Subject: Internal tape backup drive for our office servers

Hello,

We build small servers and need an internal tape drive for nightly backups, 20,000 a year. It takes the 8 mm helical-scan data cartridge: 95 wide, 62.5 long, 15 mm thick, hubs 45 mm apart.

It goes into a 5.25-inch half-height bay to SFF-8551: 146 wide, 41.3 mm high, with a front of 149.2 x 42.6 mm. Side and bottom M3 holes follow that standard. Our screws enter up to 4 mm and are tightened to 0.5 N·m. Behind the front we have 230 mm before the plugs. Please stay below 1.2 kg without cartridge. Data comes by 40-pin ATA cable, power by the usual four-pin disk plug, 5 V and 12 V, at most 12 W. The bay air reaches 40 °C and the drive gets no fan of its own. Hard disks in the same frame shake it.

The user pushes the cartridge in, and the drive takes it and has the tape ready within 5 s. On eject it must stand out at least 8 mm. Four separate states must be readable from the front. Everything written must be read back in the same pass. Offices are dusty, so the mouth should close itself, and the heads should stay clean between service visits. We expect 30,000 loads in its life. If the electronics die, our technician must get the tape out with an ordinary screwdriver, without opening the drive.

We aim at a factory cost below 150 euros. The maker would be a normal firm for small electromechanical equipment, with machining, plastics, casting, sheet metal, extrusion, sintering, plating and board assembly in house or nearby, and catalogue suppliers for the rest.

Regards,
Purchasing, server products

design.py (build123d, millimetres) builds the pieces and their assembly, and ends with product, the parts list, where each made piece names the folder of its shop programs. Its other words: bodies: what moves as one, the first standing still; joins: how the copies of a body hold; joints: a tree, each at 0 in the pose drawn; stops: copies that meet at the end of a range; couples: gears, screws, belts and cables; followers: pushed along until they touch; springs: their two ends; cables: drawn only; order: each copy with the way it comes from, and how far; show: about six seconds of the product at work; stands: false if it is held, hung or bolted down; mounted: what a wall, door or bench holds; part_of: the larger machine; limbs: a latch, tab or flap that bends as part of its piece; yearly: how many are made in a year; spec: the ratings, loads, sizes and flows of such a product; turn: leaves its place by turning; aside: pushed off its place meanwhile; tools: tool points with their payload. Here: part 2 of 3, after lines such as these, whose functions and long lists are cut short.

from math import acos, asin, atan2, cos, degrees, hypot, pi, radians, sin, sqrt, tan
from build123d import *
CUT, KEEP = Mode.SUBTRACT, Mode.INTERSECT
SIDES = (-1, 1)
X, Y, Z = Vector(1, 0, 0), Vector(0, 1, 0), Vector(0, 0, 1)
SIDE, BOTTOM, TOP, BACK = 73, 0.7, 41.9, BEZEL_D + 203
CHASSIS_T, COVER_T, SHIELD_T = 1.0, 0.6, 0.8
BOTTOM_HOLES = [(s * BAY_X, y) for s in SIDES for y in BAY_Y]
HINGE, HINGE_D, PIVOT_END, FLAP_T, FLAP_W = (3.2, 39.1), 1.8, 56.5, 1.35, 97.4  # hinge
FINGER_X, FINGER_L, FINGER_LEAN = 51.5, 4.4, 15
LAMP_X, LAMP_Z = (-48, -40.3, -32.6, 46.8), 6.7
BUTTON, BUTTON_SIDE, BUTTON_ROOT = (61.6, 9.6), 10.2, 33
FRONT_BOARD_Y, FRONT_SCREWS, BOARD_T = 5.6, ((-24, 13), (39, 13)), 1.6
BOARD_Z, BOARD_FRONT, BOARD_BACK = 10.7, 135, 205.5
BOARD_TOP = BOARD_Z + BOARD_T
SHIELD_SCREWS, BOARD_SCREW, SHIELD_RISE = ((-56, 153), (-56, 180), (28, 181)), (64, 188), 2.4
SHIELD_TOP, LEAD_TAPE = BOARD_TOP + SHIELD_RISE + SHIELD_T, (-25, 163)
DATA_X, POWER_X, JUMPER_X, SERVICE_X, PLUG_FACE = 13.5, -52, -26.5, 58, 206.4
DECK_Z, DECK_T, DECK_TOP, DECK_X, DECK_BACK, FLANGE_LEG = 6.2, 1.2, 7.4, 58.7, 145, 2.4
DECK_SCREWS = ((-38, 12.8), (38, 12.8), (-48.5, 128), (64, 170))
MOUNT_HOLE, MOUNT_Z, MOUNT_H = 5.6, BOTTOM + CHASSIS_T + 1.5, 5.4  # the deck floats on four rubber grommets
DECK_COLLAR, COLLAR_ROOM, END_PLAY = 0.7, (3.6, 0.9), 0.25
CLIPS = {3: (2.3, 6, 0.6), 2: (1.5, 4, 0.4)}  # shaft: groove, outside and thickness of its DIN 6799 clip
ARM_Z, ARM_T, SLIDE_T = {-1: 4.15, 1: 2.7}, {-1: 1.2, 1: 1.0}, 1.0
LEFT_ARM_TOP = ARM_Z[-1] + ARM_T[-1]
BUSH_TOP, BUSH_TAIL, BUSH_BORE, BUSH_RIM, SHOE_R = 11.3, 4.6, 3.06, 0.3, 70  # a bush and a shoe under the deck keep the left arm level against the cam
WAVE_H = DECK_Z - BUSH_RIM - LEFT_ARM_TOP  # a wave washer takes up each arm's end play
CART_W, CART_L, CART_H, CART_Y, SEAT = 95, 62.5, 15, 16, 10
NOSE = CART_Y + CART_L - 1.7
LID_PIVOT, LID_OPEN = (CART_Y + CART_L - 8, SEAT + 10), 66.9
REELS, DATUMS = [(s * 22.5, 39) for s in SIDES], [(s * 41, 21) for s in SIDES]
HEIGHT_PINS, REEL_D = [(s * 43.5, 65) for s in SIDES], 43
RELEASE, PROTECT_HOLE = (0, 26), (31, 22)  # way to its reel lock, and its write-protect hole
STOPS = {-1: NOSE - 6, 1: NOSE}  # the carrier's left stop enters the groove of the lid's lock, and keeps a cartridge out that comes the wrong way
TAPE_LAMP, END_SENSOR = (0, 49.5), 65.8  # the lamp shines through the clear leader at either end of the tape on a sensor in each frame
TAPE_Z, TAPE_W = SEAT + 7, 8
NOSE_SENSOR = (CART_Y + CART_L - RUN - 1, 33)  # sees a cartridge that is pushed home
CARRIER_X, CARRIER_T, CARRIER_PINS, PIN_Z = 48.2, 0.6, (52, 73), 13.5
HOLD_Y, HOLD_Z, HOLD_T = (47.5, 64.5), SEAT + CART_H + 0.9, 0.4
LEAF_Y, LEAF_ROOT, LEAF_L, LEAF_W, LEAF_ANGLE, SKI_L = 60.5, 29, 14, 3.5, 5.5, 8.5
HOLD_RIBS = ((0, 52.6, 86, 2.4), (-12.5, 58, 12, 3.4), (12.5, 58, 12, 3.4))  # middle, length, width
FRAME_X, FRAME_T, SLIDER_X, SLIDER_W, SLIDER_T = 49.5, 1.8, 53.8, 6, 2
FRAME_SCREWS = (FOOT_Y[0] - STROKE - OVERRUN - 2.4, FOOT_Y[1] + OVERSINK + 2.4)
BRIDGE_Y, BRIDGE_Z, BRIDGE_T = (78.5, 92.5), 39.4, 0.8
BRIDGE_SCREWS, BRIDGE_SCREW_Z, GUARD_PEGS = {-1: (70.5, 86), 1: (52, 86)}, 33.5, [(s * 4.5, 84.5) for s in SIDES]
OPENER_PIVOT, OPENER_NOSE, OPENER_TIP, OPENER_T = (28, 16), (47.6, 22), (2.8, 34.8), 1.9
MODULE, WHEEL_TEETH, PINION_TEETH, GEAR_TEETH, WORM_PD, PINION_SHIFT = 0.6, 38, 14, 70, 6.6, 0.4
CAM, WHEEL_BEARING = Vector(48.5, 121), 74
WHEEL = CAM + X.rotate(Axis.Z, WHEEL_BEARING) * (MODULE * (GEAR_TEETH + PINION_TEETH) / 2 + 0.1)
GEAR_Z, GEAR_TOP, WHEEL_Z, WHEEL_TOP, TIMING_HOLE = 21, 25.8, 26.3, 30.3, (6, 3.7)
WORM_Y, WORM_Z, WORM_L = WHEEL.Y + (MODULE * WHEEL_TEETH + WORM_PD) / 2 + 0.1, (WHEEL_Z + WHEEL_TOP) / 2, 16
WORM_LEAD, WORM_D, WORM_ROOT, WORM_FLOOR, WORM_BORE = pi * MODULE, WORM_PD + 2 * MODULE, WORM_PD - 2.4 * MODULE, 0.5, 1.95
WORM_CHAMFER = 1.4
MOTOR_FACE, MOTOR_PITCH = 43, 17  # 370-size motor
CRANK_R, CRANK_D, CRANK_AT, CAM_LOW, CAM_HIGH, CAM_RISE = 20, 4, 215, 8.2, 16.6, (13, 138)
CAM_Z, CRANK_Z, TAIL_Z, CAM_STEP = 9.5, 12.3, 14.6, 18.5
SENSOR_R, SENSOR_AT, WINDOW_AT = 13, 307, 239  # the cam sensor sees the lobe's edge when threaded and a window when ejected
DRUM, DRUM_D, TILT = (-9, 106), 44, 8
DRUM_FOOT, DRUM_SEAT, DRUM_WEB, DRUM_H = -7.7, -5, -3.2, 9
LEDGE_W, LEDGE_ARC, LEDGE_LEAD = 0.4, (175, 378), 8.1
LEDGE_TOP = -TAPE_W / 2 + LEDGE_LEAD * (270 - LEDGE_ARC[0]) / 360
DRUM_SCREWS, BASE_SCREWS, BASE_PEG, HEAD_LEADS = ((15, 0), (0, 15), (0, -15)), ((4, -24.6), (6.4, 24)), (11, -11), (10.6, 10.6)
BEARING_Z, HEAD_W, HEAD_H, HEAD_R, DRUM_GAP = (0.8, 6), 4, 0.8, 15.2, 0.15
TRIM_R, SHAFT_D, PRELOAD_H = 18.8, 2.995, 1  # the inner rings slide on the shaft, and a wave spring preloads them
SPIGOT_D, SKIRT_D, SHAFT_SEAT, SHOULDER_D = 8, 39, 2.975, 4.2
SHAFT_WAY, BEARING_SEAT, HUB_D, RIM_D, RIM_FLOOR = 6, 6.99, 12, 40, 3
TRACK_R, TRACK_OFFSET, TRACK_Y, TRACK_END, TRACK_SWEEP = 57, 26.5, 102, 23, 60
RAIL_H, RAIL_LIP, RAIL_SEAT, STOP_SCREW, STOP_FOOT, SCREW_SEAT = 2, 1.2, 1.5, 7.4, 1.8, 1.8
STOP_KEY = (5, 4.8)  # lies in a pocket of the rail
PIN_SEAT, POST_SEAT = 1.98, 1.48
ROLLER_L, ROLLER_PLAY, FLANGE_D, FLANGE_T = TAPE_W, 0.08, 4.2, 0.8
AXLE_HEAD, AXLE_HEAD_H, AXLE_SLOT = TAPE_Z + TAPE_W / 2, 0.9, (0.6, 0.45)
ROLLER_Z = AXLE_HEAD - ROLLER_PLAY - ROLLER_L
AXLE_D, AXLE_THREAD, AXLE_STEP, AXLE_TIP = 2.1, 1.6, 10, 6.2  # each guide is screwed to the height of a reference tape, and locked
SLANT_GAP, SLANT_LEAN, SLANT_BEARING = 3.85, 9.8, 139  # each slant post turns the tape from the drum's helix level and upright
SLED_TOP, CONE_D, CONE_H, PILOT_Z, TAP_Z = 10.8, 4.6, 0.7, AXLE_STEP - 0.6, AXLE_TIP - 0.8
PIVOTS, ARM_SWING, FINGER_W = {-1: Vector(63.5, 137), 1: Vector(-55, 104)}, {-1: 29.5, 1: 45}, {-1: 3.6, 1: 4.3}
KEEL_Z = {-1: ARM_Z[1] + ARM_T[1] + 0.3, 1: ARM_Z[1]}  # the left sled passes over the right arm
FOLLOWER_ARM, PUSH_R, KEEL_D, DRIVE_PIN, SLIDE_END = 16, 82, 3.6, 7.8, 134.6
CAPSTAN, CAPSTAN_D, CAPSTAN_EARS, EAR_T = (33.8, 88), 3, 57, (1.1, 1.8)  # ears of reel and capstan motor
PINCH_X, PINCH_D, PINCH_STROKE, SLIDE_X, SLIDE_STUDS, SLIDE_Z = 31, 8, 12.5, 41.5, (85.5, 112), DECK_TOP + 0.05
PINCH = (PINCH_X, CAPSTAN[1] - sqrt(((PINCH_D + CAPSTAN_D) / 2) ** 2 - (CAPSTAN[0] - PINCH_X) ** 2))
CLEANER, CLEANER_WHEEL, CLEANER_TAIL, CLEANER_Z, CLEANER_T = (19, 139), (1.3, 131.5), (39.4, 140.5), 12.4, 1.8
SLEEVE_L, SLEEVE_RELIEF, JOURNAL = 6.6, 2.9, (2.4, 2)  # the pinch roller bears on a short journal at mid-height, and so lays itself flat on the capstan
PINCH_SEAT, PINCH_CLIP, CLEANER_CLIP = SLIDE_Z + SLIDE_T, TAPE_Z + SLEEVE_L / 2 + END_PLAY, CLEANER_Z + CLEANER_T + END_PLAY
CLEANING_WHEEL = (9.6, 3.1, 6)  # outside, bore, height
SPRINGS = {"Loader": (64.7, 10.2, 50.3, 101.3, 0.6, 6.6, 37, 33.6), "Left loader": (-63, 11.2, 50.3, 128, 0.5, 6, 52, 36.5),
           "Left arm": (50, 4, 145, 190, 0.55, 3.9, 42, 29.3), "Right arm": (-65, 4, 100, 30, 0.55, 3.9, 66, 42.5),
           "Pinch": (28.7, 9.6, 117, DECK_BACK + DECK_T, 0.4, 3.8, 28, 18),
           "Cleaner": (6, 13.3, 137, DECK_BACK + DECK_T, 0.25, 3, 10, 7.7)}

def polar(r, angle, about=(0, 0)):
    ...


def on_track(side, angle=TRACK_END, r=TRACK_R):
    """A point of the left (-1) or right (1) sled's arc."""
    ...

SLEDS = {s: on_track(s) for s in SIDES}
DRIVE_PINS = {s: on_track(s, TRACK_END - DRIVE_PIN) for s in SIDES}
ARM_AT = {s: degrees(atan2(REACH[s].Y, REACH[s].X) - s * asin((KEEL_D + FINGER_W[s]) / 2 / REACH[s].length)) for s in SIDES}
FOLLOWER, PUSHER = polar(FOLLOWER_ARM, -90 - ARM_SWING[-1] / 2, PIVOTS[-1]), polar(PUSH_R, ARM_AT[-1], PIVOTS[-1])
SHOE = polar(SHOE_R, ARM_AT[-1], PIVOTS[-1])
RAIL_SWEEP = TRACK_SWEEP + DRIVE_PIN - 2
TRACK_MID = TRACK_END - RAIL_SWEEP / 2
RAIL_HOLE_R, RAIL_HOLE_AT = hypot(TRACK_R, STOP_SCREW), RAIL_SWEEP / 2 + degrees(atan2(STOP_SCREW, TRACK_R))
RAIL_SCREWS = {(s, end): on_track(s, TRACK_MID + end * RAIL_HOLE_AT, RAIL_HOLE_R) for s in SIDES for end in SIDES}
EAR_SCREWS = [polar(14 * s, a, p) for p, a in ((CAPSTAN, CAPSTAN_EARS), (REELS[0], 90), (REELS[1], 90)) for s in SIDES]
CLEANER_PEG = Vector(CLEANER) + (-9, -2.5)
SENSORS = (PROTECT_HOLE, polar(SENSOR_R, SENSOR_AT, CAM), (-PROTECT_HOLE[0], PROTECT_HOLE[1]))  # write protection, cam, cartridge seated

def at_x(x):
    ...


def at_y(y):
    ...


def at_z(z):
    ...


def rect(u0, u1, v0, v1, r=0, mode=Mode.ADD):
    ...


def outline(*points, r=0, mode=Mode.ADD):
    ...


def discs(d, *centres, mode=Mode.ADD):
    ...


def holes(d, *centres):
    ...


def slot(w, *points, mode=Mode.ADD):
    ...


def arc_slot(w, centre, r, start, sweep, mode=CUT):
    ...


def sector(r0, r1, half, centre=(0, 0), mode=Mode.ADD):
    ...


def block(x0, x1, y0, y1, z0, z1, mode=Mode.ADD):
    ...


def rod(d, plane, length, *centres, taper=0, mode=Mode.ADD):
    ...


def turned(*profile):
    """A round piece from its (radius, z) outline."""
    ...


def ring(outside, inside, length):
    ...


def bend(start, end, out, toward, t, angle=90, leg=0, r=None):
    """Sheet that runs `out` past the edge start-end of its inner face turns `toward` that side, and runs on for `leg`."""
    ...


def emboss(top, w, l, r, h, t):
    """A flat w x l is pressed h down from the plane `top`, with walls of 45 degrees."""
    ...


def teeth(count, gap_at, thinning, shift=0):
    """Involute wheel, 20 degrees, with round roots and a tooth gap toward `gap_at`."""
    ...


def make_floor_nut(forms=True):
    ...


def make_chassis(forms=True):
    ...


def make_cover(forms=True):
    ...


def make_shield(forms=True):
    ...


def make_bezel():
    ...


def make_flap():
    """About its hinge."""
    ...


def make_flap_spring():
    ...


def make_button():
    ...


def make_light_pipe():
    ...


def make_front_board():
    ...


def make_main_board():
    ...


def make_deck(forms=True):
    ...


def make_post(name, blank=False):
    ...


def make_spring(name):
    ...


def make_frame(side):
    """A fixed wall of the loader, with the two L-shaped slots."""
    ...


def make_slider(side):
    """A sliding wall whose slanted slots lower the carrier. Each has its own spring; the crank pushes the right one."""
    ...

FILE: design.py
def make_bridge():
    t, (front, rear), wall = BRIDGE_T, BRIDGE_Y, SLIDER_X + SLIDER_W
    edge, starts = wall - t, {s: BRIDGE_SCREWS[s][0] - 4.5 for s in SIDES}
    with BuildPart() as bridge:
        with BuildSketch(at_z(BRIDGE_Z)) as top:
            outline((-edge, starts[-1]), (-53.5, starts[-1]), (-53.5, front), (53.5, front), (53.5, starts[1]), (edge, starts[1]),
                    (edge, rear - 2 * t), (-edge, rear - 2 * t))
            fillet(top.vertices().filter_by(lambda v: abs(v.Y - front) < 0.1), 5)
            rect(-7, 7, front - 2, front + 2.5, 0.5, CUT)
            holes(5.5, (44, 85.5))
            holes(2, *GUARD_PEGS, (-56, 69), (56, 67), (56, 53))
        extrude(amount=t)
        bend((1.5 - edge, rear - 2 * t, BRIDGE_Z), (edge - 1.5, rear - 2 * t, BRIDGE_Z), Y, -Z, t, leg=2.6)
        for s in SIDES:
            bend((s * edge, starts[s], BRIDGE_Z), (s * edge, rear - 3, BRIDGE_Z), X * s, -Z, t)
            with BuildSketch(at_x(s * wall)):
                rect(starts[s], rear - 3, BRIDGE_Z - 3.4, BRIDGE_Z - t)
                for y in BRIDGE_SCREWS[s]:
                    rect(y - 3.2, y + 3.2, BRIDGE_SCREW_Z - 3.2, BRIDGE_Z - t - 0.5, 1.5)
                    holes(2.4, (y, BRIDGE_SCREW_Z))
            extrude(amount=s * t)
    return bridge.part


def make_lid_guard(blank=False):
    """Its two pegs are heat-staked over the bridge."""
    front, (head_d, head_h) = BRIDGE_Y[0], (1.85, 0.9) if blank else (2.8, 0.4)
    with BuildPart() as guard:
        block(-6.8, 6.8, front - 2, front + 8.5, BRIDGE_Z - 1.2, BRIDGE_Z)
        block(-6.8, 6.8, front - 2, front + 2.3, BRIDGE_Z, BRIDGE_Z + 0.5)
        for s in SIDES:
            block(s * 5.6, s * 6.8, front - 2, front + 2.3, BRIDGE_Z, BRIDGE_Z + 1.2)
        rod(1.85, at_z(BRIDGE_Z), BRIDGE_T, *GUARD_PEGS)
        rod(head_d, at_z(BRIDGE_Z + BRIDGE_T), head_h, *GUARD_PEGS)
    return guard.part


def make_carrier():
    t, (front, rear), floor = CARRIER_T, HOLD_Y, SEAT - CARRIER_T
    edge, end, top = CARRIER_X - t, NOSE - t, HOLD_Z - t
    with BuildPart() as carrier:
        with BuildSketch(at_z(floor)):
            rect(-edge, edge, front, 51.8)
            rect(-9, 9, 42, 50, 1)
            rect(-3.5, 3.5, TAPE_LAMP[1] - 3, 55, 1, CUT)
            for s in SIDES:
                rect(s * 37, s * edge, front, STOPS[s] - t - 1)
                rect(s * 43.2, s * edge, front, end - 1)
                rect(s * 37, s * (edge - 1), 36, front + 2)
                rect(s * 38, s * 42, STOPS[s] - t - 2, STOPS[s] - t)
            holes(5, *HEIGHT_PINS)
        extrude(amount=t)
        for s in SIDES:
            bend((s * 37, 36, floor), (s * (edge - 1), 36, floor), -Y, -Z, t, angle=25, leg=2.2)  # lead-in
            bend((s * 38, STOPS[s] - t, SEAT), (s * 42, STOPS[s] - t, SEAT), Y, Z, t, leg=2)  # each stop passes a notch of the lid
            bend((s * edge, front, SEAT), (s * edge, end - 1, SEAT), X * s, Z, t)
            with BuildSketch(at_x(s * CARRIER_X)):
                outline((front, SEAT + t), (end - 1, SEAT + t), (end - 1, SEAT + t + 0.8), (end + 0.5, SEAT + t + 0.8), (end + 0.5, 18), (rear + 4, 18),
                        (rear, top - 2), (rear, top - t), (front, top - t))
                holes(3, *[(y, PIN_Z) for y in CARRIER_PINS], (END_SENSOR - 0.3, TAPE_Z))
            extrude(amount=s * t)
            bend((s * CARRIER_X, front, top - t), (s * CARRIER_X, rear, top - t), Z, X * -s, t, leg=3)
    return carrier.part

def make_hold_down(forms=True):
    t, (front, rear) = HOLD_T, HOLD_Y
    with BuildPart() as plate:
        with BuildSketch(at_z(HOLD_Z)):
            rect(-CARRIER_X, CARRIER_X, front, rear, 1)
            rect(-15, 15, rear - 1.5, rear + 2, 0.5, CUT)
            holes(2.4, (-26, LEAF_Y), (26, LEAF_Y), (20, LEAF_Y + 1))
            for s in SIDES:
                rect(s * (LEAF_ROOT - 0.5), s * (LEAF_ROOT + LEAF_L + 1), LEAF_Y - LEAF_W / 2 - 0.8, LEAF_Y + LEAF_W / 2 + 0.8, mode=CUT)
                rect(s * (LEAF_ROOT + LEAF_L - SKI_L - 0.6), s * (LEAF_ROOT + LEAF_L + 1), LEAF_Y - LEAF_W / 2 - 3.6, rear + 1, mode=CUT)
                rect(s * (LEAF_ROOT - 1), s * LEAF_ROOT, LEAF_Y - LEAF_W / 2, LEAF_Y + LEAF_W / 2)
        extrude(amount=t)
        for s in SIDES:
            bend((s * LEAF_ROOT, LEAF_Y - LEAF_W / 2, HOLD_Z), (s * LEAF_ROOT, LEAF_Y + LEAF_W / 2, HOLD_Z), X * s, -Z, t, LEAF_ANGLE, LEAF_L, r=2)
            for way in SIDES:
                leaf = Location((s * LEAF_ROOT, LEAF_Y + way * LEAF_W / 2, HOLD_Z - 2), (0, s * LEAF_ANGLE, 0))
                start, end = ((leaf * Pos(s * x, 0, 2 + t)).position for x in (LEAF_L - SKI_L, LEAF_L))
                bend(start, end, Y * way, Plane(leaf).z_dir, t, 32, 1.8, r=4 * t)
        for x, y, l, w in HOLD_RIBS if forms else []:
            emboss(Plane((x, y, HOLD_Z), X, -Z), l, w, 0.5, t, t)
    return plate.part


def make_opener():
    (y, z), (nose_y, nose_z), (tip_y, tip_z) = OPENER_PIVOT, OPENER_NOSE, OPENER_TIP
    with BuildPart() as opener:
        with BuildSketch(at_x(FINGER_X)):
            slot(3.2, (43, z), (9.4, z))
            slot(2.6, (9.2, z), (6.8, 21.5), (4.4, 30.5))
            slot(1.8, (4.2, 30.5), OPENER_TIP)
            slot(2, (43.4, z), OPENER_NOSE)
            discs(7, OPENER_PIVOT)
            holes(3.2, OPENER_PIVOT)
        extrude(amount=OPENER_T)
        rod(5.3, at_x(FINGER_X + OPENER_T), -0.7, OPENER_PIVOT, mode=CUT)
    return opener.part


def headed_pin(d, length, head, head_h):
    return turned((0, -length), (d / 2 - 0.2, -length), (d / 2, 0.3 - length), (d / 2, 0), (head / 2, 0), (head / 2, head_h), (0, head_h))


def make_opener_pin():
    return headed_pin(3, 3.3, 5, 0.7)


# ---------------------------------------------------------------- gear train

def make_worm():
    """Right-handed, along z from its motor end; at mid-length a thread stands toward -y."""
    lead, tip, root, floor = WORM_LEAD, WORM_D / 2, WORM_ROOT / 2, WORM_FLOOR
    mouth = floor + 2 * (tip + 0.2 - root) * tan(radians(20))
    with BuildPart() as turn:
        with BuildSketch(Plane.XZ):
            outline((root, -floor / 2), (tip + 0.2, -mouth / 2), (tip + 0.2, mouth / 2), (root, floor / 2))
        sweep(path=Edge.make_helix(lead, lead, root), is_frenet=True)
    with BuildPart() as worm:
        add(ring(WORM_D, WORM_BORE, WORM_L))
        chamfer(worm.faces().sort_by(Axis.Z)[-1].outer_wire().edges(), WORM_CHAMFER)
        for k in range(-5, 5):
            add(Pos(0, 0, WORM_L / 2 + (k - 0.25) * lead) * turn.part, mode=CUT)
    return worm.part


def make_worm_wheel():  # its teeth are straight and thinned, not set at the worm's lead angle
    with BuildPart() as wheel:
        with BuildSketch(at_z(WHEEL_Z)):
            teeth(WHEEL_TEETH, 90, 0.2)
        extrude(amount=WHEEL_TOP - WHEEL_Z)
        with BuildSketch(at_z(WHEEL_Z)):
            teeth(PINION_TEETH, WHEEL_BEARING + 180 + 180 / PINION_TEETH, 0.04, PINION_SHIFT)
        extrude(amount=GEAR_Z - 0.3 - WHEEL_Z)
        with BuildSketch(at_z(WHEEL_Z)):
            Circle(9)
            Circle(5.2, mode=CUT)
        extrude(amount=2, mode=CUT)
        add(Pos(0, 0, WHEEL_TOP - 0.3) * ring(17, 11.6, 0.3), mode=CUT)
        rod(3.15, at_z(0), WHEEL_TOP, mode=CUT)
    return wheel.part


def hub_seat(d):
    """Two flats carry the torque; the post's clip reaches over both and holds the gear down."""
    Circle(d / 2)
    Rectangle(d - 1.6, d, mode=KEEP)


def make_cam_gear():
    with BuildPart() as gear:
        with BuildSketch(at_z(GEAR_Z)):
            teeth(GEAR_TEETH, WHEEL_BEARING, 0.08, -PINION_SHIFT)
        extrude(amount=GEAR_TOP - GEAR_Z)
        with BuildSketch(at_z(GEAR_TOP)):
            Circle(18.2)
            Circle(14, mode=CUT)
            Circle(12.6)
            Circle(5.2, mode=CUT)
            with PolarLocations(0, 4, 10, 180):
                Rectangle(40, 1.3, mode=CUT)
        extrude(amount=-3, mode=CUT)
        rod(2, at_z(GEAR_Z), GEAR_TOP - GEAR_Z, TIMING_HOLE, mode=CUT)
        with BuildSketch(at_z(GEAR_Z)):
            hub_seat(6.6)
        extrude(amount=GEAR_TOP - GEAR_Z, mode=CUT)
    return gear.part


def make_cam():
    """The lobe swings the left arm home; the crank pushes the slider out and nudges the cleaner."""
    start, end = CAM_RISE
    rise = [polar(CAM_LOW + (CAM_HIGH - CAM_LOW) * f, start + (end - start) * k / 6) for k, f in enumerate((0, 0.11, 0.3, 0.5, 0.7, 0.89, 1))]
    with BuildPart() as cam:
        with BuildSketch(at_z(CAM_Z)):
            with BuildLine():
                Spline(*rise, tangents=(polar(1, start + 90), polar(1, end + 90)))
                ThreePointArc(rise[-1], polar(CAM_HIGH, 220), polar(CAM_HIGH, 305))
                Line(polar(CAM_HIGH, 305), polar(CAM_LOW, 320))
                ThreePointArc(polar(CAM_LOW, 320), polar(CAM_LOW, 350), rise[0])
            make_face()
            holes(3.6, polar(SENSOR_R, WINDOW_AT))
        extrude(amount=CRANK_Z - CAM_Z)
        pin = polar(CRANK_R, CRANK_AT)
        with BuildSketch(at_z(CRANK_Z)):
            slot(CRANK_D, (0, 0), pin)
        extrude(amount=2)
        rod(CRANK_D, at_z(CRANK_Z + 2), 3, pin)
        rod(5.6, at_z(CAM_Z), DECK_TOP + 1 - CAM_Z)
        rod(7.2, at_z(CRANK_Z), GEAR_Z - CRANK_Z, taper=0.6)
        with BuildSketch(at_z(GEAR_Z)):
            hub_seat(6.68)
        extrude(amount=GEAR_TOP - GEAR_Z, taper=0.5)
        chamfer(cam.faces().sort_by(Axis.Z)[-1].edges(), 0.4)
        rod(4.15, at_z(DECK_TOP + 1), CAM_STEP - DECK_TOP - 1, taper=0.5, mode=CUT)
        rod(3.15, at_z(0), GEAR_TOP, mode=CUT)
    return cam.part


# ---------------------------------------------------------------- threading and transport

def make_left_arm():
    """The cam swings it; it works the left sled, the right arm and the pinch slide."""
    (x, _, hook, *_), pivot, along = SPRINGS["Left arm"], PIVOTS[-1], ARM_AT[-1]
    with BuildPart() as arm:
        with BuildSketch(at_z(ARM_Z[-1])):
            slot(7.4, pivot, pivot + (-2.6, -6), FOLLOWER)
            slot(9, pivot, polar(31, 172, pivot), SHOE, PUSHER)
            slot(FINGER_W[-1], PUSHER, polar(115.5, along, pivot))
            rect(x - 2.8, x + 2.8, hook - 6, hook, 0.8)
            holes(3, FOLLOWER)
            holes(2.2, pivot, PUSHER)
            holes(2, SHOE)
            holes(1.5, (x, hook - 2.6))
        extrude(amount=ARM_T[-1])
    return arm.part


def make_right_arm():
    (x, _, hook, *_), pivot, along = SPRINGS["Right arm"], PIVOTS[1], ARM_AT[1]
    heel = polar(60, along + 7.9, pivot)
    with BuildPart() as arm:
        with BuildSketch(at_z(ARM_Z[1])):
            slot(FINGER_W[1], pivot, polar(76.7, along, pivot))
            slot(6, pivot, heel, polar(60, along + 1.5, pivot))
            outline(pivot, polar(60, along, pivot), heel)
            discs(9, pivot)
            slot(5, pivot, (x, pivot.Y))
            rect(x - 2.6, x + 2.6, hook, hook + 5, 0.8)
            holes(3.15, pivot)
            holes(1.5, (x, hook + 2.4))
        extrude(amount=ARM_T[1])
    return arm.part


def make_arm_bush(blank=False):
    """From its top, along z toward the tail, which is staked under the deck."""
    bore, tail, neck, end = BUSH_BORE / 2, BUSH_TAIL / 2, BUSH_TOP - DECK_TOP, BUSH_TOP - DECK_Z
    length = end + BUSH_RIM * ((9 - bore ** 2) / (tail ** 2 - bore ** 2) if blank else 1)
    rim = [(tail, length)] if blank else [(tail, end), (3, end), (3, length)]
    return turned((bore, 0), (3.2, 0), (3.2, neck), (tail, neck), *rim, (bore, length))


def make_arm_spacer():
    return ring(6, 3.1, DECK_Z - ARM_Z[1] - ARM_T[1] - WAVE_H)


def make_rail():
    """About the centre of its arc; its lips keep the sled's foot on the deck."""
    half, screws = RAIL_SWEEP / 2, [polar(RAIL_HOLE_R, s * RAIL_HOLE_AT) for s in SIDES]
    with BuildPart() as rail:
        with BuildSketch():
            sector(TRACK_R - 8.6, TRACK_R + 4.8, half + 10.8)
            sector(TRACK_R - 6.55, TRACK_R + 2.55, half + 4.4, mode=CUT)
            holes(2.2, *screws)
        extrude(amount=RAIL_H)
        with BuildSketch():
            sector(TRACK_R - 7.45, TRACK_R + 3.55, half + 4.4)
        extrude(amount=RAIL_LIP, mode=CUT)
        with BuildSketch(at_z(RAIL_SEAT)):  # pockets for the stop's key, or a screw's head
            with Locations(*[Location(p, s * half) for s, p in zip(SIDES, screws)]):
                Rectangle(*[size + 0.06 for size in STOP_KEY])
        extrude(amount=RAIL_H, mode=CUT)
        rod(COLLAR_ROOM[0], at_z(0), COLLAR_ROOM[1], *screws, mode=CUT)
    return rail.part


def slant_post_at(side):
    """The foot of the leaning post, seen from the sled's roller."""
    middle = on_track(side, r=TRACK_R - SLANT_GAP) - SLEDS[side] + Z * TAPE_Z
    return Pos(middle) * Rot(0, 0, -side * SLANT_BEARING) * Rot(0, SLANT_LEAN, 0) * Pos(0, 0, -9.2)


def make_sled(side, drilled=True):
    """About its roller's axis, as it stands in its stop; the arm's finger passes between the keel and a drive pin."""
    centre, pin = Vector(DRUM[0] - side * TRACK_OFFSET, TRACK_Y) - SLEDS[side], DRIVE_PINS[side] - SLEDS[side]

    def arc(back):
        return Locations(Location(centre, 90 - side * (90 - TRACK_END + back)))

    with BuildPart() as sled:
        with BuildSketch(at_z(DECK_TOP)), arc(DRIVE_PIN / 2 - 1):
            sector(TRACK_R - 7.3, TRACK_R + 3.4, DRIVE_PIN / 2 + 3)
        extrude(amount=1)
        with BuildSketch(at_z(DECK_TOP + 1)), arc(0):
            sector(TRACK_R - 6.4, TRACK_R + 2.4, 3)
        extrude(amount=SLED_TOP - DECK_TOP - 1, taper=1)
        rod(CONE_D, at_z(SLED_TOP), CONE_H, taper=45)
        rod(3.8, at_z(DECK_TOP + 1), 1.4, pin)
        rod(KEEL_D + 0.1, at_z(DECK_TOP), KEEL_Z[side] - DECK_TOP, taper=1)
        if drilled:
            rod(PIN_SEAT, at_z(0), SLED_TOP, pin, mode=CUT)
            for d, z in ((AXLE_D + 0.02, PILOT_Z), (AXLE_THREAD, TAP_Z), (AXLE_THREAD - 0.35, 0)):
                rod(d, at_z(z), ROLLER_Z - z, mode=CUT)
            rod(POST_SEAT, Plane(slant_post_at(side)).offset(-2), 6, mode=CUT)
    return sled.part


def make_guide_axle():
    """Its slotted head is the guide's upper flange."""
    with BuildPart() as axle:
        add(headed_pin(AXLE_D, AXLE_HEAD - AXLE_STEP, FLANGE_D, AXLE_HEAD_H))
        rod(AXLE_THREAD, at_z(0), AXLE_TIP - AXLE_HEAD)
        with Locations((0, 0, AXLE_HEAD_H)):
            Box(2 * FLANGE_D, AXLE_SLOT[0], 2 * AXLE_SLOT[1], mode=CUT)
    return axle.part


def make_guide_flange():
    return ring(FLANGE_D, AXLE_D - 0.02, FLANGE_T)


def make_guide_roller():
    return ring(3.6, AXLE_D + 0.04, ROLLER_L)


def make_end_stop():
    """About the seated roller. The sloping flanks of the lower V stop the sled's cone, centre it and wedge it down on the deck; the upper V backs the axle's head."""
    foot, jaw, apex = DECK_TOP + RAIL_H, SLED_TOP + 0.15, (FLANGE_D / 2 + 0.05) * sqrt(2)
    with BuildPart() as stop:
        with BuildSketch(at_y(3.5)):
            rect(-3.8, 3.8, foot, AXLE_HEAD + 1.1)
            rect(-2.2, 2.2, 14.2, 19.8, 0.5, CUT)
        extrude(amount=-1.5)
        with BuildSketch(at_z(AXLE_HEAD)):
            outline((-3.8, 3.5), (-3.8, 1.3), (1.3 - apex, 1.3), (0, apex), (apex - 1.3, 1.3), (3.8, 1.3), (3.8, 3.5))
        extrude(amount=1.1)
        with BuildSketch(at_z(jaw)):
            outline((-3.8, 3.5), (-3.8, 1.3), (-2.5, 1.3), (-2.1, 0.95), (2.1, 0.95), (2.5, 1.3), (3.8, 1.3), (3.8, 3.5))
        extrude(amount=0.9)
        for side, h, taper in ((CONE_D, 0.6, 45), (CONE_D - 1.2, 2, 0)):
            with BuildSketch(at_z(SLED_TOP)):
                Rectangle(side, side, rotation=45)
            extrude(amount=h, taper=taper, mode=CUT)
        block(-3.8, 3.8, 5, STOP_SCREW + STOP_KEY[1] / 2, foot, foot + STOP_FOOT)
        with BuildSketch(at_z(foot)), Locations((0, STOP_SCREW)):
            Rectangle(*STOP_KEY)
        extrude(amount=RAIL_SEAT - RAIL_H)
        with BuildSketch(at_z(DECK_TOP)):
            slot(2.2, (0, STOP_SCREW), (0, STOP_SCREW + 3))
        extrude(amount=RAIL_H + STOP_FOOT, mode=CUT)
    return stop.part


def make_pinch_slide():
    t, (x, _, hook, *_), root = SLIDE_T, SPRINGS["Pinch"], SLIDE_END - 2 * SLIDE_T
    with BuildPart() as slide:
        with BuildSketch(at_z(SLIDE_Z)):
            rect(SLIDE_X - 3.9, SLIDE_X + 3.9, SLIDE_STUDS[0] - 4.8, root - 2, 1)
            rect(SLIDE_X - 2.5, SLIDE_X + 2.5, root - 3, root)
            slot(5, PINCH, (PINCH_X + 1, PINCH[1] - 3.4), (SLIDE_X - 3, PINCH[1] - 2.6))
            holes(6.8, CAPSTAN)  # clears the capstan's tower
            rect(x - 1.9, SLIDE_X, hook - 5, hook, 0.8)
            slot(3.15, (SLIDE_X, SLIDE_STUDS[0] - 0.8), (SLIDE_X, SLIDE_STUDS[1] + PINCH_STROKE + 0.3), mode=CUT)  # for both studs, and the tip of the capstan motor's rear screw
            holes(2, PINCH)
            holes(1.5, (x + 0.4, hook - 2.3))
        extrude(amount=t)
        bend((SLIDE_X - 2.5, root, SLIDE_Z), (SLIDE_X + 2.5, root, SLIDE_Z), Y, -Z, t, leg=SLIDE_Z - t - ARM_Z[-1])
    return slide.part


def make_pinch_sleeve():
    """From its top, along z toward the relieved end."""
    (d, length), r = JOURNAL, 2.5
    land = (SLEEVE_L + length) / 2
    return turned((d / 2 + 0.04, 0), (r, 0), (r, SLEEVE_L), (SLEEVE_RELIEF / 2, SLEEVE_L), (SLEEVE_RELIEF / 2, land), (d / 2 + 0.04, land))


def make_pinch_tyre():
    return ring(PINCH_D, 4.7, TAPE_W + 0.1)


def make_reel_table():
    """Its shoulder lifts the reel off the floor of the 8 mm cartridge; three vanes drive the splined hub."""
    with BuildPart() as table:
        rod(15, at_z(SEAT - 1.6), 1.4)
        rod(10.2, at_z(SEAT - 0.2), 0.7)
        rod(4.8, at_z(SEAT - 0.2), 6, taper=1)
        with BuildSketch(at_z(SEAT - 0.2)):
            with PolarLocations(3.2, 3):
                Rectangle(3.4, 1.4)
        extrude(amount=6, taper=1)
        add(turned((0, 0), (8, 0), (8, SEAT + 0.8), (2, SEAT + 5.8), (0, SEAT + 5.8)), mode=KEEP)
        with BuildSketch(at_z(SEAT - 1.6)):
            shaft_flat(1.95)
        extrude(amount=6, mode=CUT)
    return table.part


def make_cleaner_arm():
    x, _, hook, *_ = SPRINGS["Cleaner"]
    with BuildPart() as arm:
        with BuildSketch(at_z(CLEANER_Z)):
            slot(5, CLEANER_WHEEL, CLEANER)
            slot(3, CLEANER, (34, 142.2), CLEANER_TAIL, (44, 143.6))
            discs(8, CLEANER)
            rect(x - 2, x + 2, hook - 3.5, hook, 0.6)
            holes(1.2, (x, hook - 1.8))
            holes(PIN_SEAT, CLEANER_WHEEL)
        extrude(amount=CLEANER_T)
        rod(6, at_z(CLEANER_Z), DECK_TOP + 1 - CLEANER_Z, CLEANER, taper=1)
        rod(2.3, at_z(CLEANER_Z), DECK_Z + 0.2 - CLEANER_Z, CLEANER_PEG, taper=1)
        rod(3.15, at_z(0), 20, CLEANER, mode=CUT)
    return arm.part


def make_cleaner_axle():
    return headed_pin(2, ROLLER_L + END_PLAY + CLEANER_T, 3.6, 0.7)


def make_cleaning_wheel():
    return ring(*CLEANING_WHEEL)


# ---------------------------------------------------------------- head drum

def make_drum_base(stock=0):
    """A wedge, about the point where the drum's axis crosses the plane of the heads."""
    foot, lean = DECK_TOP - TAPE_Z, Rot(0, -TILT, 0)
    seat = Plane(lean).offset(DRUM_SEAT)
    with BuildPart() as base:
        rod(36, at_z(foot), 9, (0.9, 0), taper=2)
        split(bisect_by=seat.offset(stock), keep=Keep.BOTTOM)
        with BuildPart(mode=CUT) as pocket:
            with BuildSketch(at_z(foot)):
                arc_slot(5, (0.9, 0), 9.2, -85, 170, Mode.ADD)
            extrude(amount=3, taper=3)
            fillet(pocket.faces().sort_by(Axis.Z)[-1].edges(), 0.4)
        with BuildSketch(at_z(foot)):  # way of the heads' leads
            slot(3, HEAD_LEADS, Vector(HEAD_LEADS) * 1.5)
        extrude(amount=9, taper=-3, mode=CUT)
        rod(2.5, at_z(foot), -1.1, BASE_PEG)
        with BuildSketch(at_z(foot)):
            for p in BASE_SCREWS:
                slot(6, Vector(p) * 0.77, p)
            holes(2.4, *BASE_SCREWS)
        extrude(amount=SCREW_SEAT)
        rod(COLLAR_ROOM[0], at_z(foot), COLLAR_ROOM[1], *BASE_SCREWS, taper=2, mode=CUT)
        if stock:
            rod(6.8, at_z(foot), 3.6, (1, 0), taper=3, mode=CUT)
        else:
            rod(2, seat, -9, *DRUM_SCREWS, mode=CUT)
            rod(SPIGOT_D + 0.02, seat, -9, mode=CUT)
            rod(SPIGOT_D + 0.8, seat, -0.5, taper=45, mode=CUT)
    return base.part

def make_lower_drum():
    r, (start, end) = DRUM_D / 2, LEDGE_ARC
    with BuildPart() as ledge:  # the tape's lower edge runs on it
        add(Pos(0, 0, DRUM_FOOT) * ring(DRUM_D + 2 * LEDGE_W, DRUM_D - 2, LEDGE_TOP - DRUM_FOOT))
        drop, low = LEDGE_LEAD * (end - start) / 360, Plane.XZ.rotated((0, 0, end))
        with BuildSketch(low):
            rect(r - 2, r + 2, LEDGE_TOP - drop, LEDGE_TOP - drop + 9)
        sweep(path=Pos(0, 0, LEDGE_TOP - drop) * Rot(0, 0, end) * Edge.make_helix(LEDGE_LEAD, drop + 0.1, r, lefthand=True), is_frenet=True, mode=CUT)
    with BuildPart() as drum:
        rod(DRUM_D, at_z(DRUM_FOOT), -DRUM_GAP - DRUM_FOOT)
        for z, depth in ((DRUM_SEAT, -5), (DRUM_WEB, 5)):
            with BuildSketch(at_z(z)):
                Circle(SKIRT_D / 2)
                Circle(SPIGOT_D / 2, mode=CUT)
            extrude(amount=depth, mode=CUT)
        rod(SHOULDER_D, at_z(-DRUM_GAP), DRUM_GAP + BEARING_Z[0])
        rod(SHAFT_SEAT, at_z(DRUM_FOOT), 20, mode=CUT)
        add(ledge.part)
        rod(2.4, at_z(DRUM_SEAT), 3, *DRUM_SCREWS, HEAD_LEADS, mode=CUT)
    return drum.part


def make_upper_drum():
    with BuildPart() as drum:
        add(ring(DRUM_D, SHAFT_WAY, DRUM_H))
        add(Pos(0, 0, RIM_FLOOR) * ring(RIM_D, HUB_D, DRUM_H), mode=CUT)
        rod(BEARING_SEAT, at_z(BEARING_Z[0]), DRUM_H, mode=CUT)
        with BuildSketch():  # windows of the four heads
            for k in range(4):
                slot(HEAD_W, polar(HEAD_R, 90 * k), polar(DRUM_D, 90 * k))
        extrude(amount=HEAD_H, mode=CUT)
        rod(1.6, at_z(0), RIM_FLOOR, *[polar(r, 90 * k) for r in (HEAD_R, TRIM_R) for k in range(4)], mode=CUT)  # each head's fixing and height screws
    return drum.part


def make_bearing_spacer():
    return ring(6.9, 5.4, BEARING_Z[1] - BEARING_Z[0] - 3)


def make_inner_spacer():
    """Short by the bearings' play: it lets the preload through, and takes an overload off the balls."""
    return ring(SHOULDER_D, 3.1, BEARING_Z[1] - BEARING_Z[0] - 3.1)


# ---------------------------------------------------------------- bought parts

def pan_screw(d, length, head, head_h):
    with BuildPart() as screw:
        add(turned((0, -length), (0.38 * d, -length), (d / 2, 0.12 * d - length), (d / 2, 0), (head / 2, 0), (head / 2, 0.45 * head_h), (0.3 * head, head_h), (0, head_h)))
        with BuildSketch(at_z(head_h)):
            Rectangle(0.5 * head, 0.12 * head)
            Rectangle(0.12 * head, 0.5 * head)
        extrude(amount=-head_h / 2, mode=CUT)
    return screw.part


def dowel(d, length):
    return turned((0, 0), (0.4 * d, 0), (d / 2, d / 10), (d / 2, length - d / 10), (0.4 * d, length), (0, length))


def e_clip(shaft):
    groove, outside, t = CLIPS[shaft]
    with BuildPart() as clip:
        add(ring(outside, groove, t))
        block(0, outside, -0.42 * groove, 0.42 * groove, 0, t, CUT)
    return clip.part


def shaft_flat(d):
    Circle(d / 2)
    rect(d / 2 - 0.4, d, -d, d, mode=CUT)


def flat_motor(tower):
    """Hangs under the deck by two ears; the capstan's has a bearing tower."""
    with BuildPart() as motor:
        rod(22, at_z(2.1), 3.5)
        with BuildSketch(at_z(DECK_Z)):
            for s in SIDES:
                slot(5, (s * 13, 0), (s * 14, 0))
            holes(2.2, (-14, 0), (14, 0))
        extrude(amount=-EAR_T[tower])
        rod(5.6 if tower else 6, at_z(5.6), ROLLER_Z - 0.3 - 5.6 if tower else DECK_TOP - 5.6)
        if tower:
            with BuildSketch(at_z(DECK_TOP + 1.2)):
                sector(2, 3.5, 70)
            extrude(amount=15)
            rod(7, at_z(22.4), 6)
        rod(CAPSTAN_D + 0.04 if tower else 2.04, at_z(3), 24, mode=CUT)
    return motor.part


def reel_shaft():
    with BuildPart() as shaft:
        rod(2, at_z(3), SEAT - 1.6 - 3)
        with BuildSketch(at_z(SEAT - 1.6)):
            shaft_flat(2)
        extrude(amount=5.5)
    return shaft.part


def loading_motor():
    with BuildPart() as motor:
        rod(24.4, at_z(-30.8), 30.8)
        fillet(motor.edges().filter_by(GeomType.CIRCLE), 0.8)
        rod(6.4, at_z(-32), 33.7)
        rod(2.04, at_z(-20), 22, mode=CUT)
        rod(3, at_z(-4), 4, *[(s * MOTOR_PITCH / 2, 0) for s in SIDES], mode=CUT)
        for s in SIDES:
            block(-1, 1, s * 8.8, s * 9.2, -33.5, -30.8)
    return motor.part


def drum_stator():
    with BuildPart() as stator:
        with BuildSketch(at_z(DRUM_H + 4)):
            Circle(16.5)
            rect(-16.5, 16.5, 0, 22, 0.8)
            rect(-16.5, 16.5, 0, 2)
            holes(2, (4.5, 4), (0.5, -7))
        extrude(amount=1)
        rod(26, at_z(DRUM_H + 1.5), 2.5)
        rod(4.2, at_z(DRUM_H + PRELOAD_H), 2)
        block(-3.5, 3.5, 17, 23.5, DRUM_H + 5, DRUM_H + 6.5)
        rod(SHAFT_SEAT, at_z(0), 20, mode=CUT)
    return stator.part


def drum_rotor():
    return turned((2.9, DRUM_H), (HUB_D / 2 + 0.02, DRUM_H), (HUB_D / 2 + 0.02, 6), (7.5, 6), (7.5, 8), (18, 8), (18, DRUM_H + 3.5), (13.5, DRUM_H + 3.5), (13.5, DRUM_H + 1), (2.9, DRUM_H + 1))


def head():
    with BuildPart() as chip:
        with BuildSketch():
            outline((HEAD_R, -1.8), (20.5, -1.8), (DRUM_D / 2 + 0.02, -0.4), (DRUM_D / 2 + 0.02, 0.4), (20.5, 1.8), (HEAD_R, 1.8))
            discs(3.6, (HEAD_R, 0))
            holes(1.8, (HEAD_R, 0))
        extrude(amount=HEAD_H)
    return chip.part


def sensor():
    with BuildPart() as body:
        block(-3, 3, -2, 2, 0, 1.8)
    return body.part


def tape_lamp():
    return turned((0, -DECK_T), (1.5, -DECK_T), (1.5, 0), (2, 0), (2, 0.8), (1.5, 0.8), (1.5, TAPE_Z - DECK_TOP + 0.8), (0.8, TAPE_Z - DECK_TOP + 1.6), (0, TAPE_Z - DECK_TOP + 1.6))


def lead_tape():
    """Holds the loading motor's leads on the shield."""
    under = [(-13, 0), (-2, 0), (-1, 1), (1, 1), (2, 0), (13, 0)]
    with BuildPart() as strip:
        with BuildSketch(at_x(0)):
            outline(*under, *[(y, z + 0.25) for y, z in under[::-1]])
        extrude(amount=7.5, both=True)
    return strip.part


def grommet():
    groove, z = MOUNT_HOLE / 2, DECK_Z - MOUNT_Z
    return turned((2, 0), (3.2, 0), (4, 1), (4, z), (groove, z), (groove, z + DECK_T), (4, z + DECK_T), (4, MOUNT_H), (2, MOUNT_H))


def shoulder_screw():
    with BuildPart() as screw:
        add(pan_screw(3, MOUNT_H + 2.4, 6.2, 1.1))
        rod(4, at_z(0), -MOUNT_H)
    return screw.part


def tactile_switch():
    with BuildPart() as body:
        block(-2.6, 2.6, -2.6, 2.6, 0, 1.5)
        rod(2.5, at_z(0.7), 1, mode=CUT)
    return body.part


def front_lamp():
    with BuildPart() as body:
        block(-1, 1, -0.6, 0.6, 0, 0.8)
    return body.part


def pin_header(columns, pitch, shroud):
    """Right-angle header on the board's top, with its mouth at y = 0."""
    w = columns * pitch / 2
    with BuildPart() as header:
        if shroud:  # ATA 40-pin box header
            block(-w - 3.7, w + 3.7, -9, 0, 0, 8.9)
            block(-w - 2.6, w + 2.6, -6.5, 0, 1.2, 7.7, CUT)
            block(-2.2, 2.2, -6.5, 0, 7, 9, CUT)
        else:
            block(-w, w, -9, -6.5, 0, 2 * pitch + 1)
        middle = 4.45 if shroud else pitch + 0.5
        with BuildSketch(at_y(-6.5)):
            with Locations((0, middle)), GridLocations(pitch, pitch, columns, 2):
                Rectangle(pitch / 4, pitch / 4)
            if shroud:  # pin 20 is the key, and is left out
                rect(-pitch, 0, middle - pitch, middle, mode=CUT)
        extrude(amount=-6)
        block(-w, w, -13.5, -9, 0, 1)
    return header.part


def power_header():
    """Four-pin disk drive power header, pins of 2.1 at 5.08, sunk in a notch of the board."""
    with BuildPart() as header:
        block(-12.7, 12.7, -11, 0, -7.7, 0.7)
        with BuildSketch(at_y(0)):
            outline((-10.9, -6.7), (10.9, -6.7), (10.9, -1.7), (9.5, -0.3), (-9.5, -0.3), (-10.9, -1.7))
        extrude(amount=9, mode=CUT)
        rod(2.1, at_y(-9), -7.5, *[(5.08 * (k - 1.5), -3.5) for k in range(4)])
        block(-9, 9, -15.5, -11, -4, -BOARD_T)
    return header.part


def cartridge():
    (pivot_y, pivot_z), w, top = LID_PIVOT, CART_W / 2, SEAT + CART_H
    with BuildPart() as shell:
        with BuildSketch(at_x(-w)):
            outline((CART_Y, SEAT), (NOSE - 0.6, SEAT), (NOSE, SEAT + 0.6), (NOSE, pivot_z), (pivot_y + 2, pivot_z + 2), (pivot_y - 6, pivot_z + 2), (pivot_y - 6, top),
                    (CART_Y + 1.5, top), (CART_Y, top - 1.5))
        extrude(amount=CART_W)
        with BuildSketch(at_z(SEAT)):
            rect(-37, 37, 55.5, NOSE)
            holes(REEL_D, *REELS)
        extrude(amount=CART_H - 2.2, mode=CUT)
        block(-42.5, -37.5, STOPS[-1], NOSE, SEAT, SEAT + 3.2, CUT)
        rod(5, at_z(SEAT), 10, TAPE_LAMP, mode=CUT)
        with BuildSketch(at_z(TAPE_Z - 1.2)):
            slot(2.4, (-FRAME_X, END_SENSOR), TAPE_LAMP, (FRAME_X, END_SENSOR))
        extrude(amount=2.4, mode=CUT)
        for s in SIDES:
            block(s * (w - 1.3), s * w, pivot_y - 4, NOSE, SEAT, top, CUT)
        rod(11, at_z(SEAT), 8, *REELS, mode=CUT)
        rod(3.3, at_z(SEAT), 4, *DATUMS, PROTECT_HOLE, mode=CUT)
        rod(5, at_z(SEAT), 6, RELEASE, mode=CUT)
    return shell.part


def cartridge_lid():
    (pivot_y, pivot_z), w, top, front = LID_PIVOT, CART_W / 2, SEAT + CART_H, CART_Y + CART_L
    with BuildPart() as lid:
        block(-w, w, front - 1, front, SEAT, top)
        block(-w, w, pivot_y + 1, front, top - 1, top)
        for s in SIDES:
            block(s * 37.5, s * 42.5, NOSE, front, SEAT, SEAT + 3.2, CUT)
            with BuildSketch(at_x(s * w)):
                discs(5, LID_PIVOT)
                outline((pivot_y, pivot_z - 2), (front, pivot_z - 2), (front, top), (pivot_y + 1, top))
            extrude(amount=-s * 1.2)
    return lid.part


# ---------------------------------------------------------------- assembly

def up(p, z=0, turn=0):
    return Location((*tuple(p)[:2], z), (0, 0, turn))


def down(p, z):
    return Location((*tuple(p)[:2], z), (180, 0, 0))


def outward(side, x, y, z):
    return Location((side * x, y, z), (0, side * 90, 0))


def along_y(name):
    x, z, front, rear, *_ = SPRINGS[name]
    return Location((x, min(front, rear), z), (-90, 0, 0))


if __name__ == "__main__":
    m2x3, m2x5 = (pan_screw(2, length, 4, 1.6) for length in (3, 5))
    m3x4, m3x6 = (pan_screw(3, length, 5.6, 2.4) for length in (4, 6))
    tapping = turned((0, -6.5), (0.3, -6.5), (1.1, -4.8), (1.1, 0), (2.1, 0), (2.1, 1), (1.4, 1.8), (0, 1.8))
    set_screw = turned((0, -2), (0.6, -2), (0.8, -1.8), (0.8, 0), (0.4, 0), (0.4, -0.8), (0, -0.8))
    clip_3, clip_2, stud, roller = e_clip(3), e_clip(2), make_post("Stud"), make_guide_roller()
    rail, stop, axle, table = make_rail(), make_end_stop(), make_guide_axle(), make_reel_table()
    carrier_pin, datum_pin, slant_post = make_post("Carrier pin"), make_post("Datum pin"), dowel(1.5, 14)
    reel_motor, reel_spindle, chip, eye = flat_motor(False), reel_shaft(), head(), sensor()
    standoff, nut = ring(4.2, 3, BOARD_Z - BOTTOM), turned((1.5, -0.9), (2.1, -0.9), (2.1, 0), (3.15, 0), (3.15, 1.5), (1.5, 1.5))
    inner_ring, outer_ring, lead_sleeve = ring(4.3, 3, 3), ring(7, 4.4, 3), ring(2.6, 1.4, 2)
    front_board_at = Location((0, FRONT_BOARD_Y + BOARD_T, 0), (90, 0, 0))
    switch_at = front_board_at * Pos(*BUTTON, BOARD_T)
    motor_at = outward(1, MOTOR_FACE, WORM_Y, WORM_Z)
    assembly = Compound(children=[
        make_chassis(),  # Chassis-1
        make_cover(),  # Cover-1
        *[up(p, BOTTOM + CHASSIS_T, 90) * make_floor_nut() for p in BOTTOM_HOLES],  # Floor nut
        *[up(p, BOTTOM + CHASSIS_T) * nut for p in DECK_SCREWS],  # Deck nut
        *[up(p, BOTTOM) * standoff for p in (*SHIELD_SCREWS, BOARD_SCREW)],  # Board standoff
        Pos(0, 0, BOARD_Z) * make_main_board(),  # Main board-1
        Pos(DATA_X, PLUG_FACE, BOARD_TOP) * pin_header(20, 2.54, True),  # Data header-1
        Pos(JUMPER_X, PLUG_FACE, BOARD_TOP) * pin_header(3, 2.54, False),  # Jumper header-1
        Pos(SERVICE_X, PLUG_FACE, BOARD_TOP) * pin_header(4, 2, False),  # Service header-1
        Pos(POWER_X, PLUG_FACE, BOARD_TOP) * power_header(),  # Power header-1
        make_shield(),  # Shield-1
        up(LEAD_TAPE, SHIELD_TOP) * lead_tape(),  # Lead tape-1
        *[up(p, BOARD_TOP + SHIELD_T) * m3x6 for p in SHIELD_SCREWS],  # Board screw
        up(BOARD_SCREW, BOARD_TOP) * m3x6,  # Board screw-4
        make_bezel(),  # Bezel-1
        Pos(0, *HINGE) * make_flap(),  # Flap-1
        Pos(0, *HINGE) * make_flap_spring(),  # Flap spring-1
        make_button(),  # Eject button-1
        make_light_pipe(),  # Light pipe-1
        front_board_at * make_front_board(),  # Front board-1
        switch_at * tactile_switch(),  # Eject switch-1
        switch_at * Pos(0, 0, 1.1) * turned((0, 0), (1.15, 0), (1.15, 1.4), (0, 1.4)),  # Switch plunger-1
        *[front_board_at * Pos(x, LAMP_Z, BOARD_T) * front_lamp() for x in LAMP_X],  # Front lamp
        *[front_board_at * down(p, 0) * pan_screw(1.8, 5, 3.2, 1.3) for p in FRONT_SCREWS],  # Front screw
        make_deck(),  # Deck-1
        *[up(p, MOUNT_Z) * grommet() for p in DECK_SCREWS],  # Deck grommet
        *[up(p, MOUNT_Z + MOUNT_H) * shoulder_screw() for p in DECK_SCREWS],  # Deck screw
        *[up(p, DECK_TOP) * make_post("Height pin") for p in HEIGHT_PINS],  # Height pin
        *[up(p, DECK_TOP) * datum_pin for p in DATUMS],  # Datum pin
        up(RELEASE, DECK_TOP) * make_post("Release pin"),  # Release pin-1
        *[up(p, DECK_TOP) * eye for p in SENSORS],  # Sensor
        outward(1, -FRAME_X - FRAME_T, *NOSE_SENSOR) * Rot(0, 0, 90) * eye,  # Sensor-4
        up(TAPE_LAMP, DECK_TOP) * tape_lamp(),  # Tape lamp-1
        *[outward(-s, -FRAME_X - FRAME_T, END_SENSOR, TAPE_Z) * Rot(0, 0, 90) * eye for s in SIDES],  # End sensor
        make_frame(-1),  # Left frame-1
        make_frame(1),  # Right frame-1
        *[down((s * (FRAME_X + 1), y), DECK_Z) * tapping for s in SIDES for y in FRAME_SCREWS],  # Frame screw
        make_slider(-1),  # Left slider-1
        make_slider(1),  # Right slider-1
        make_bridge(),  # Bridge-1
        make_lid_guard(),  # Lid guard-1
        *[outward(s, SLIDER_X + SLIDER_W + BRIDGE_T, y, BRIDGE_SCREW_Z) * tapping for s in SIDES for y in BRIDGE_SCREWS[s]],  # Bridge screw
        along_y("Loader") * make_spring("Loader"),  # Loader spring-1
        along_y("Left loader") * make_spring("Left loader"),  # Left loader spring-1
        make_carrier(),  # Carrier-1
        *[outward(s, CARRIER_X + CARRIER_T, y, PIN_Z) * carrier_pin for s in SIDES for y in CARRIER_PINS],  # Carrier pin
        make_hold_down(),  # Hold-down plate-1
        make_opener(),  # Flap opener-1
        outward(1, FINGER_X + OPENER_T - 0.6, *OPENER_PIVOT) * make_opener_pin(),  # Opener pin-1
        cartridge(),  # Cartridge-1
        cartridge_lid().rotate(Axis((0, *LID_PIVOT), X), LID_OPEN),  # Cartridge lid-1
        motor_at * loading_motor(),  # Loading motor-1
        motor_at * turned((0, -20), (1, -20), (1, 14), (0, 14)),  # Loading motor shaft-1
        *[motor_at * Pos(s * MOTOR_PITCH / 2, 0, DECK_T) * m3x4 for s in SIDES],  # Motor screw, thread lock
        outward(1, WHEEL.X - WORM_L / 2, WORM_Y, WORM_Z) * make_worm(),  # Worm-1
        outward(1, WHEEL.X + WORM_L / 2, WORM_Y, WORM_Z) * pan_screw(2.5, 6, 4.6, 1.8),  # Drive screw-1
        up(WHEEL) * make_worm_wheel(),  # Worm wheel-1
        up(WHEEL, DECK_TOP) * make_post("Wheel post"),  # Wheel post-1
        up(CAM) * make_cam_gear(),  # Cam gear-1
        up(CAM) * make_cam(),  # Cam-1
        up(CAM, DECK_TOP) * make_post("Cam post"),  # Cam post-1
        *[up(p, z) * clip_3 for p, z in ((CAM, GEAR_TOP + END_PLAY), (WHEEL, WHEEL_TOP + END_PLAY), (CLEANER, CLEANER_CLIP))],  # Post clip
        make_left_arm(),  # Left arm-1
        make_right_arm(),  # Right arm-1

        down(PIVOTS[-1], BUSH_TOP) * make_arm_bush(),  # Arm bush-1

        up(PIVOTS[-1], LEFT_ARM_TOP) * make_post("Left pivot"),  # Left pivot-1
        up(SHOE, LEFT_ARM_TOP) * headed_pin(2.1, ARM_T[-1], 4, DECK_Z - LEFT_ARM_TOP - 0.05),  # Arm shoe-1
        down(PIVOTS[1], DECK_Z) * make_post("Right pivot"),  # Right pivot-1
        *[up(PIVOTS[s], ARM_Z[s] + ARM_T[s]) * ring(6, 3.2, WAVE_H) for s in SIDES],  # Arm washer
        down(PIVOTS[1], DECK_Z) * make_arm_spacer(),  # Arm spacer-1
        up(FOLLOWER, LEFT_ARM_TOP) * make_post("Follower pin"),  # Follower pin-1
        along_y("Left arm") * make_spring("Left arm"),  # Arm spring-1
        along_y("Right arm") * make_spring("Right arm"),  # Right arm spring-1
        down(PUSHER, ARM_Z[-1]) * make_post("Pusher pin"),  # Pusher pin-1
        *[up((SLIDE_X, y), DECK_TOP) * stud for y in SLIDE_STUDS],  # Stud
        *[up((DRUM[0] - s * TRACK_OFFSET, TRACK_Y), DECK_TOP, 90 - s * (90 - TRACK_MID)) * rail for s in SIDES],  # Guide rail
        *[up(SLEDS[s], 0, s * TRACK_END) * stop for s in SIDES],  # End stop
        *[up(RAIL_SCREWS[s, -1], DECK_TOP + RAIL_SEAT) * pan_screw(2, 3, 4.5, 0.6) for s in SIDES],  # Rail screw, thread lock
        *[up(RAIL_SCREWS[s, 1], DECK_TOP + RAIL_H + STOP_FOOT) * m2x5 for s in SIDES],  # Stop screw, thread lock
        up(SLEDS[-1]) * make_sled(-1),  # Left sled-1
        up(SLEDS[1]) * make_sled(1),  # Right sled-1
        *[up(SLEDS[s]) * slant_post_at(s) * slant_post for s in SIDES],  # Slant post
        *[up(SLEDS[s], AXLE_HEAD) * axle for s in SIDES],  # Guide axle
        *[up(SLEDS[s], ROLLER_Z) * roller for s in SIDES],  # Guide roller
        *[up(SLEDS[s], ROLLER_Z - FLANGE_T) * make_guide_flange() for s in SIDES],  # Guide flange
        up(DRIVE_PINS[-1], KEEL_Z[-1]) * dowel(2, 5),  # Left drive pin-1
        up(DRIVE_PINS[1], KEEL_Z[1]) * dowel(2, 8),  # Right drive pin-1
        up(CAPSTAN, 0, CAPSTAN_EARS) * flat_motor(True),  # Capstan motor-1
        up(CAPSTAN) * turned((0, 3), (CAPSTAN_D / 2, 3), (CAPSTAN_D / 2, 26.9), (0, 26.9)),  # Capstan-1
        *[up(p, 0, 90) * reel_motor for p in REELS],  # Reel motor
        *[up(p) * reel_spindle for p in REELS],  # Reel motor shaft
        *[up(p) * table for p in REELS],  # Reel table
        *[down(p, DECK_Z - EAR_T[k < 2]) * m2x3 for k, p in enumerate(EAR_SCREWS)],  # Ear screw, thread lock
        make_pinch_slide(),  # Pinch slide-1
        up(PINCH, PINCH_SEAT) * make_post("Pinch post"),  # Pinch post-1
        down(PINCH, TAPE_Z + SLEEVE_L / 2) * make_pinch_sleeve(),  # Pinch sleeve-1
        up(PINCH, ROLLER_Z) * make_pinch_tyre(),  # Pinch tyre-1
        up(PINCH, PINCH_CLIP) * clip_2,  # Pinch clip-1
        along_y("Pinch") * make_spring("Pinch"),  # Pinch spring-1
        make_cleaner_arm(),  # Cleaner arm-1
        up(CLEANER, DECK_TOP) * make_post("Cleaner post"),  # Cleaner post-1
        up(CLEANER_WHEEL, CLEANER_Z + CLEANER_T) * roller,  # Guide roller-3
        up(CLEANER_WHEEL, CLEANER_Z + CLEANER_T + 1) * make_cleaning_wheel(),  # Cleaning wheel-1
        up(CLEANER_WHEEL, CLEANER_Z + CLEANER_T + ROLLER_L + END_PLAY) * make_cleaner_axle(),  # Cleaner axle-1
        along_y("Cleaner") * make_spring("Cleaner"),  # Cleaner spring-1
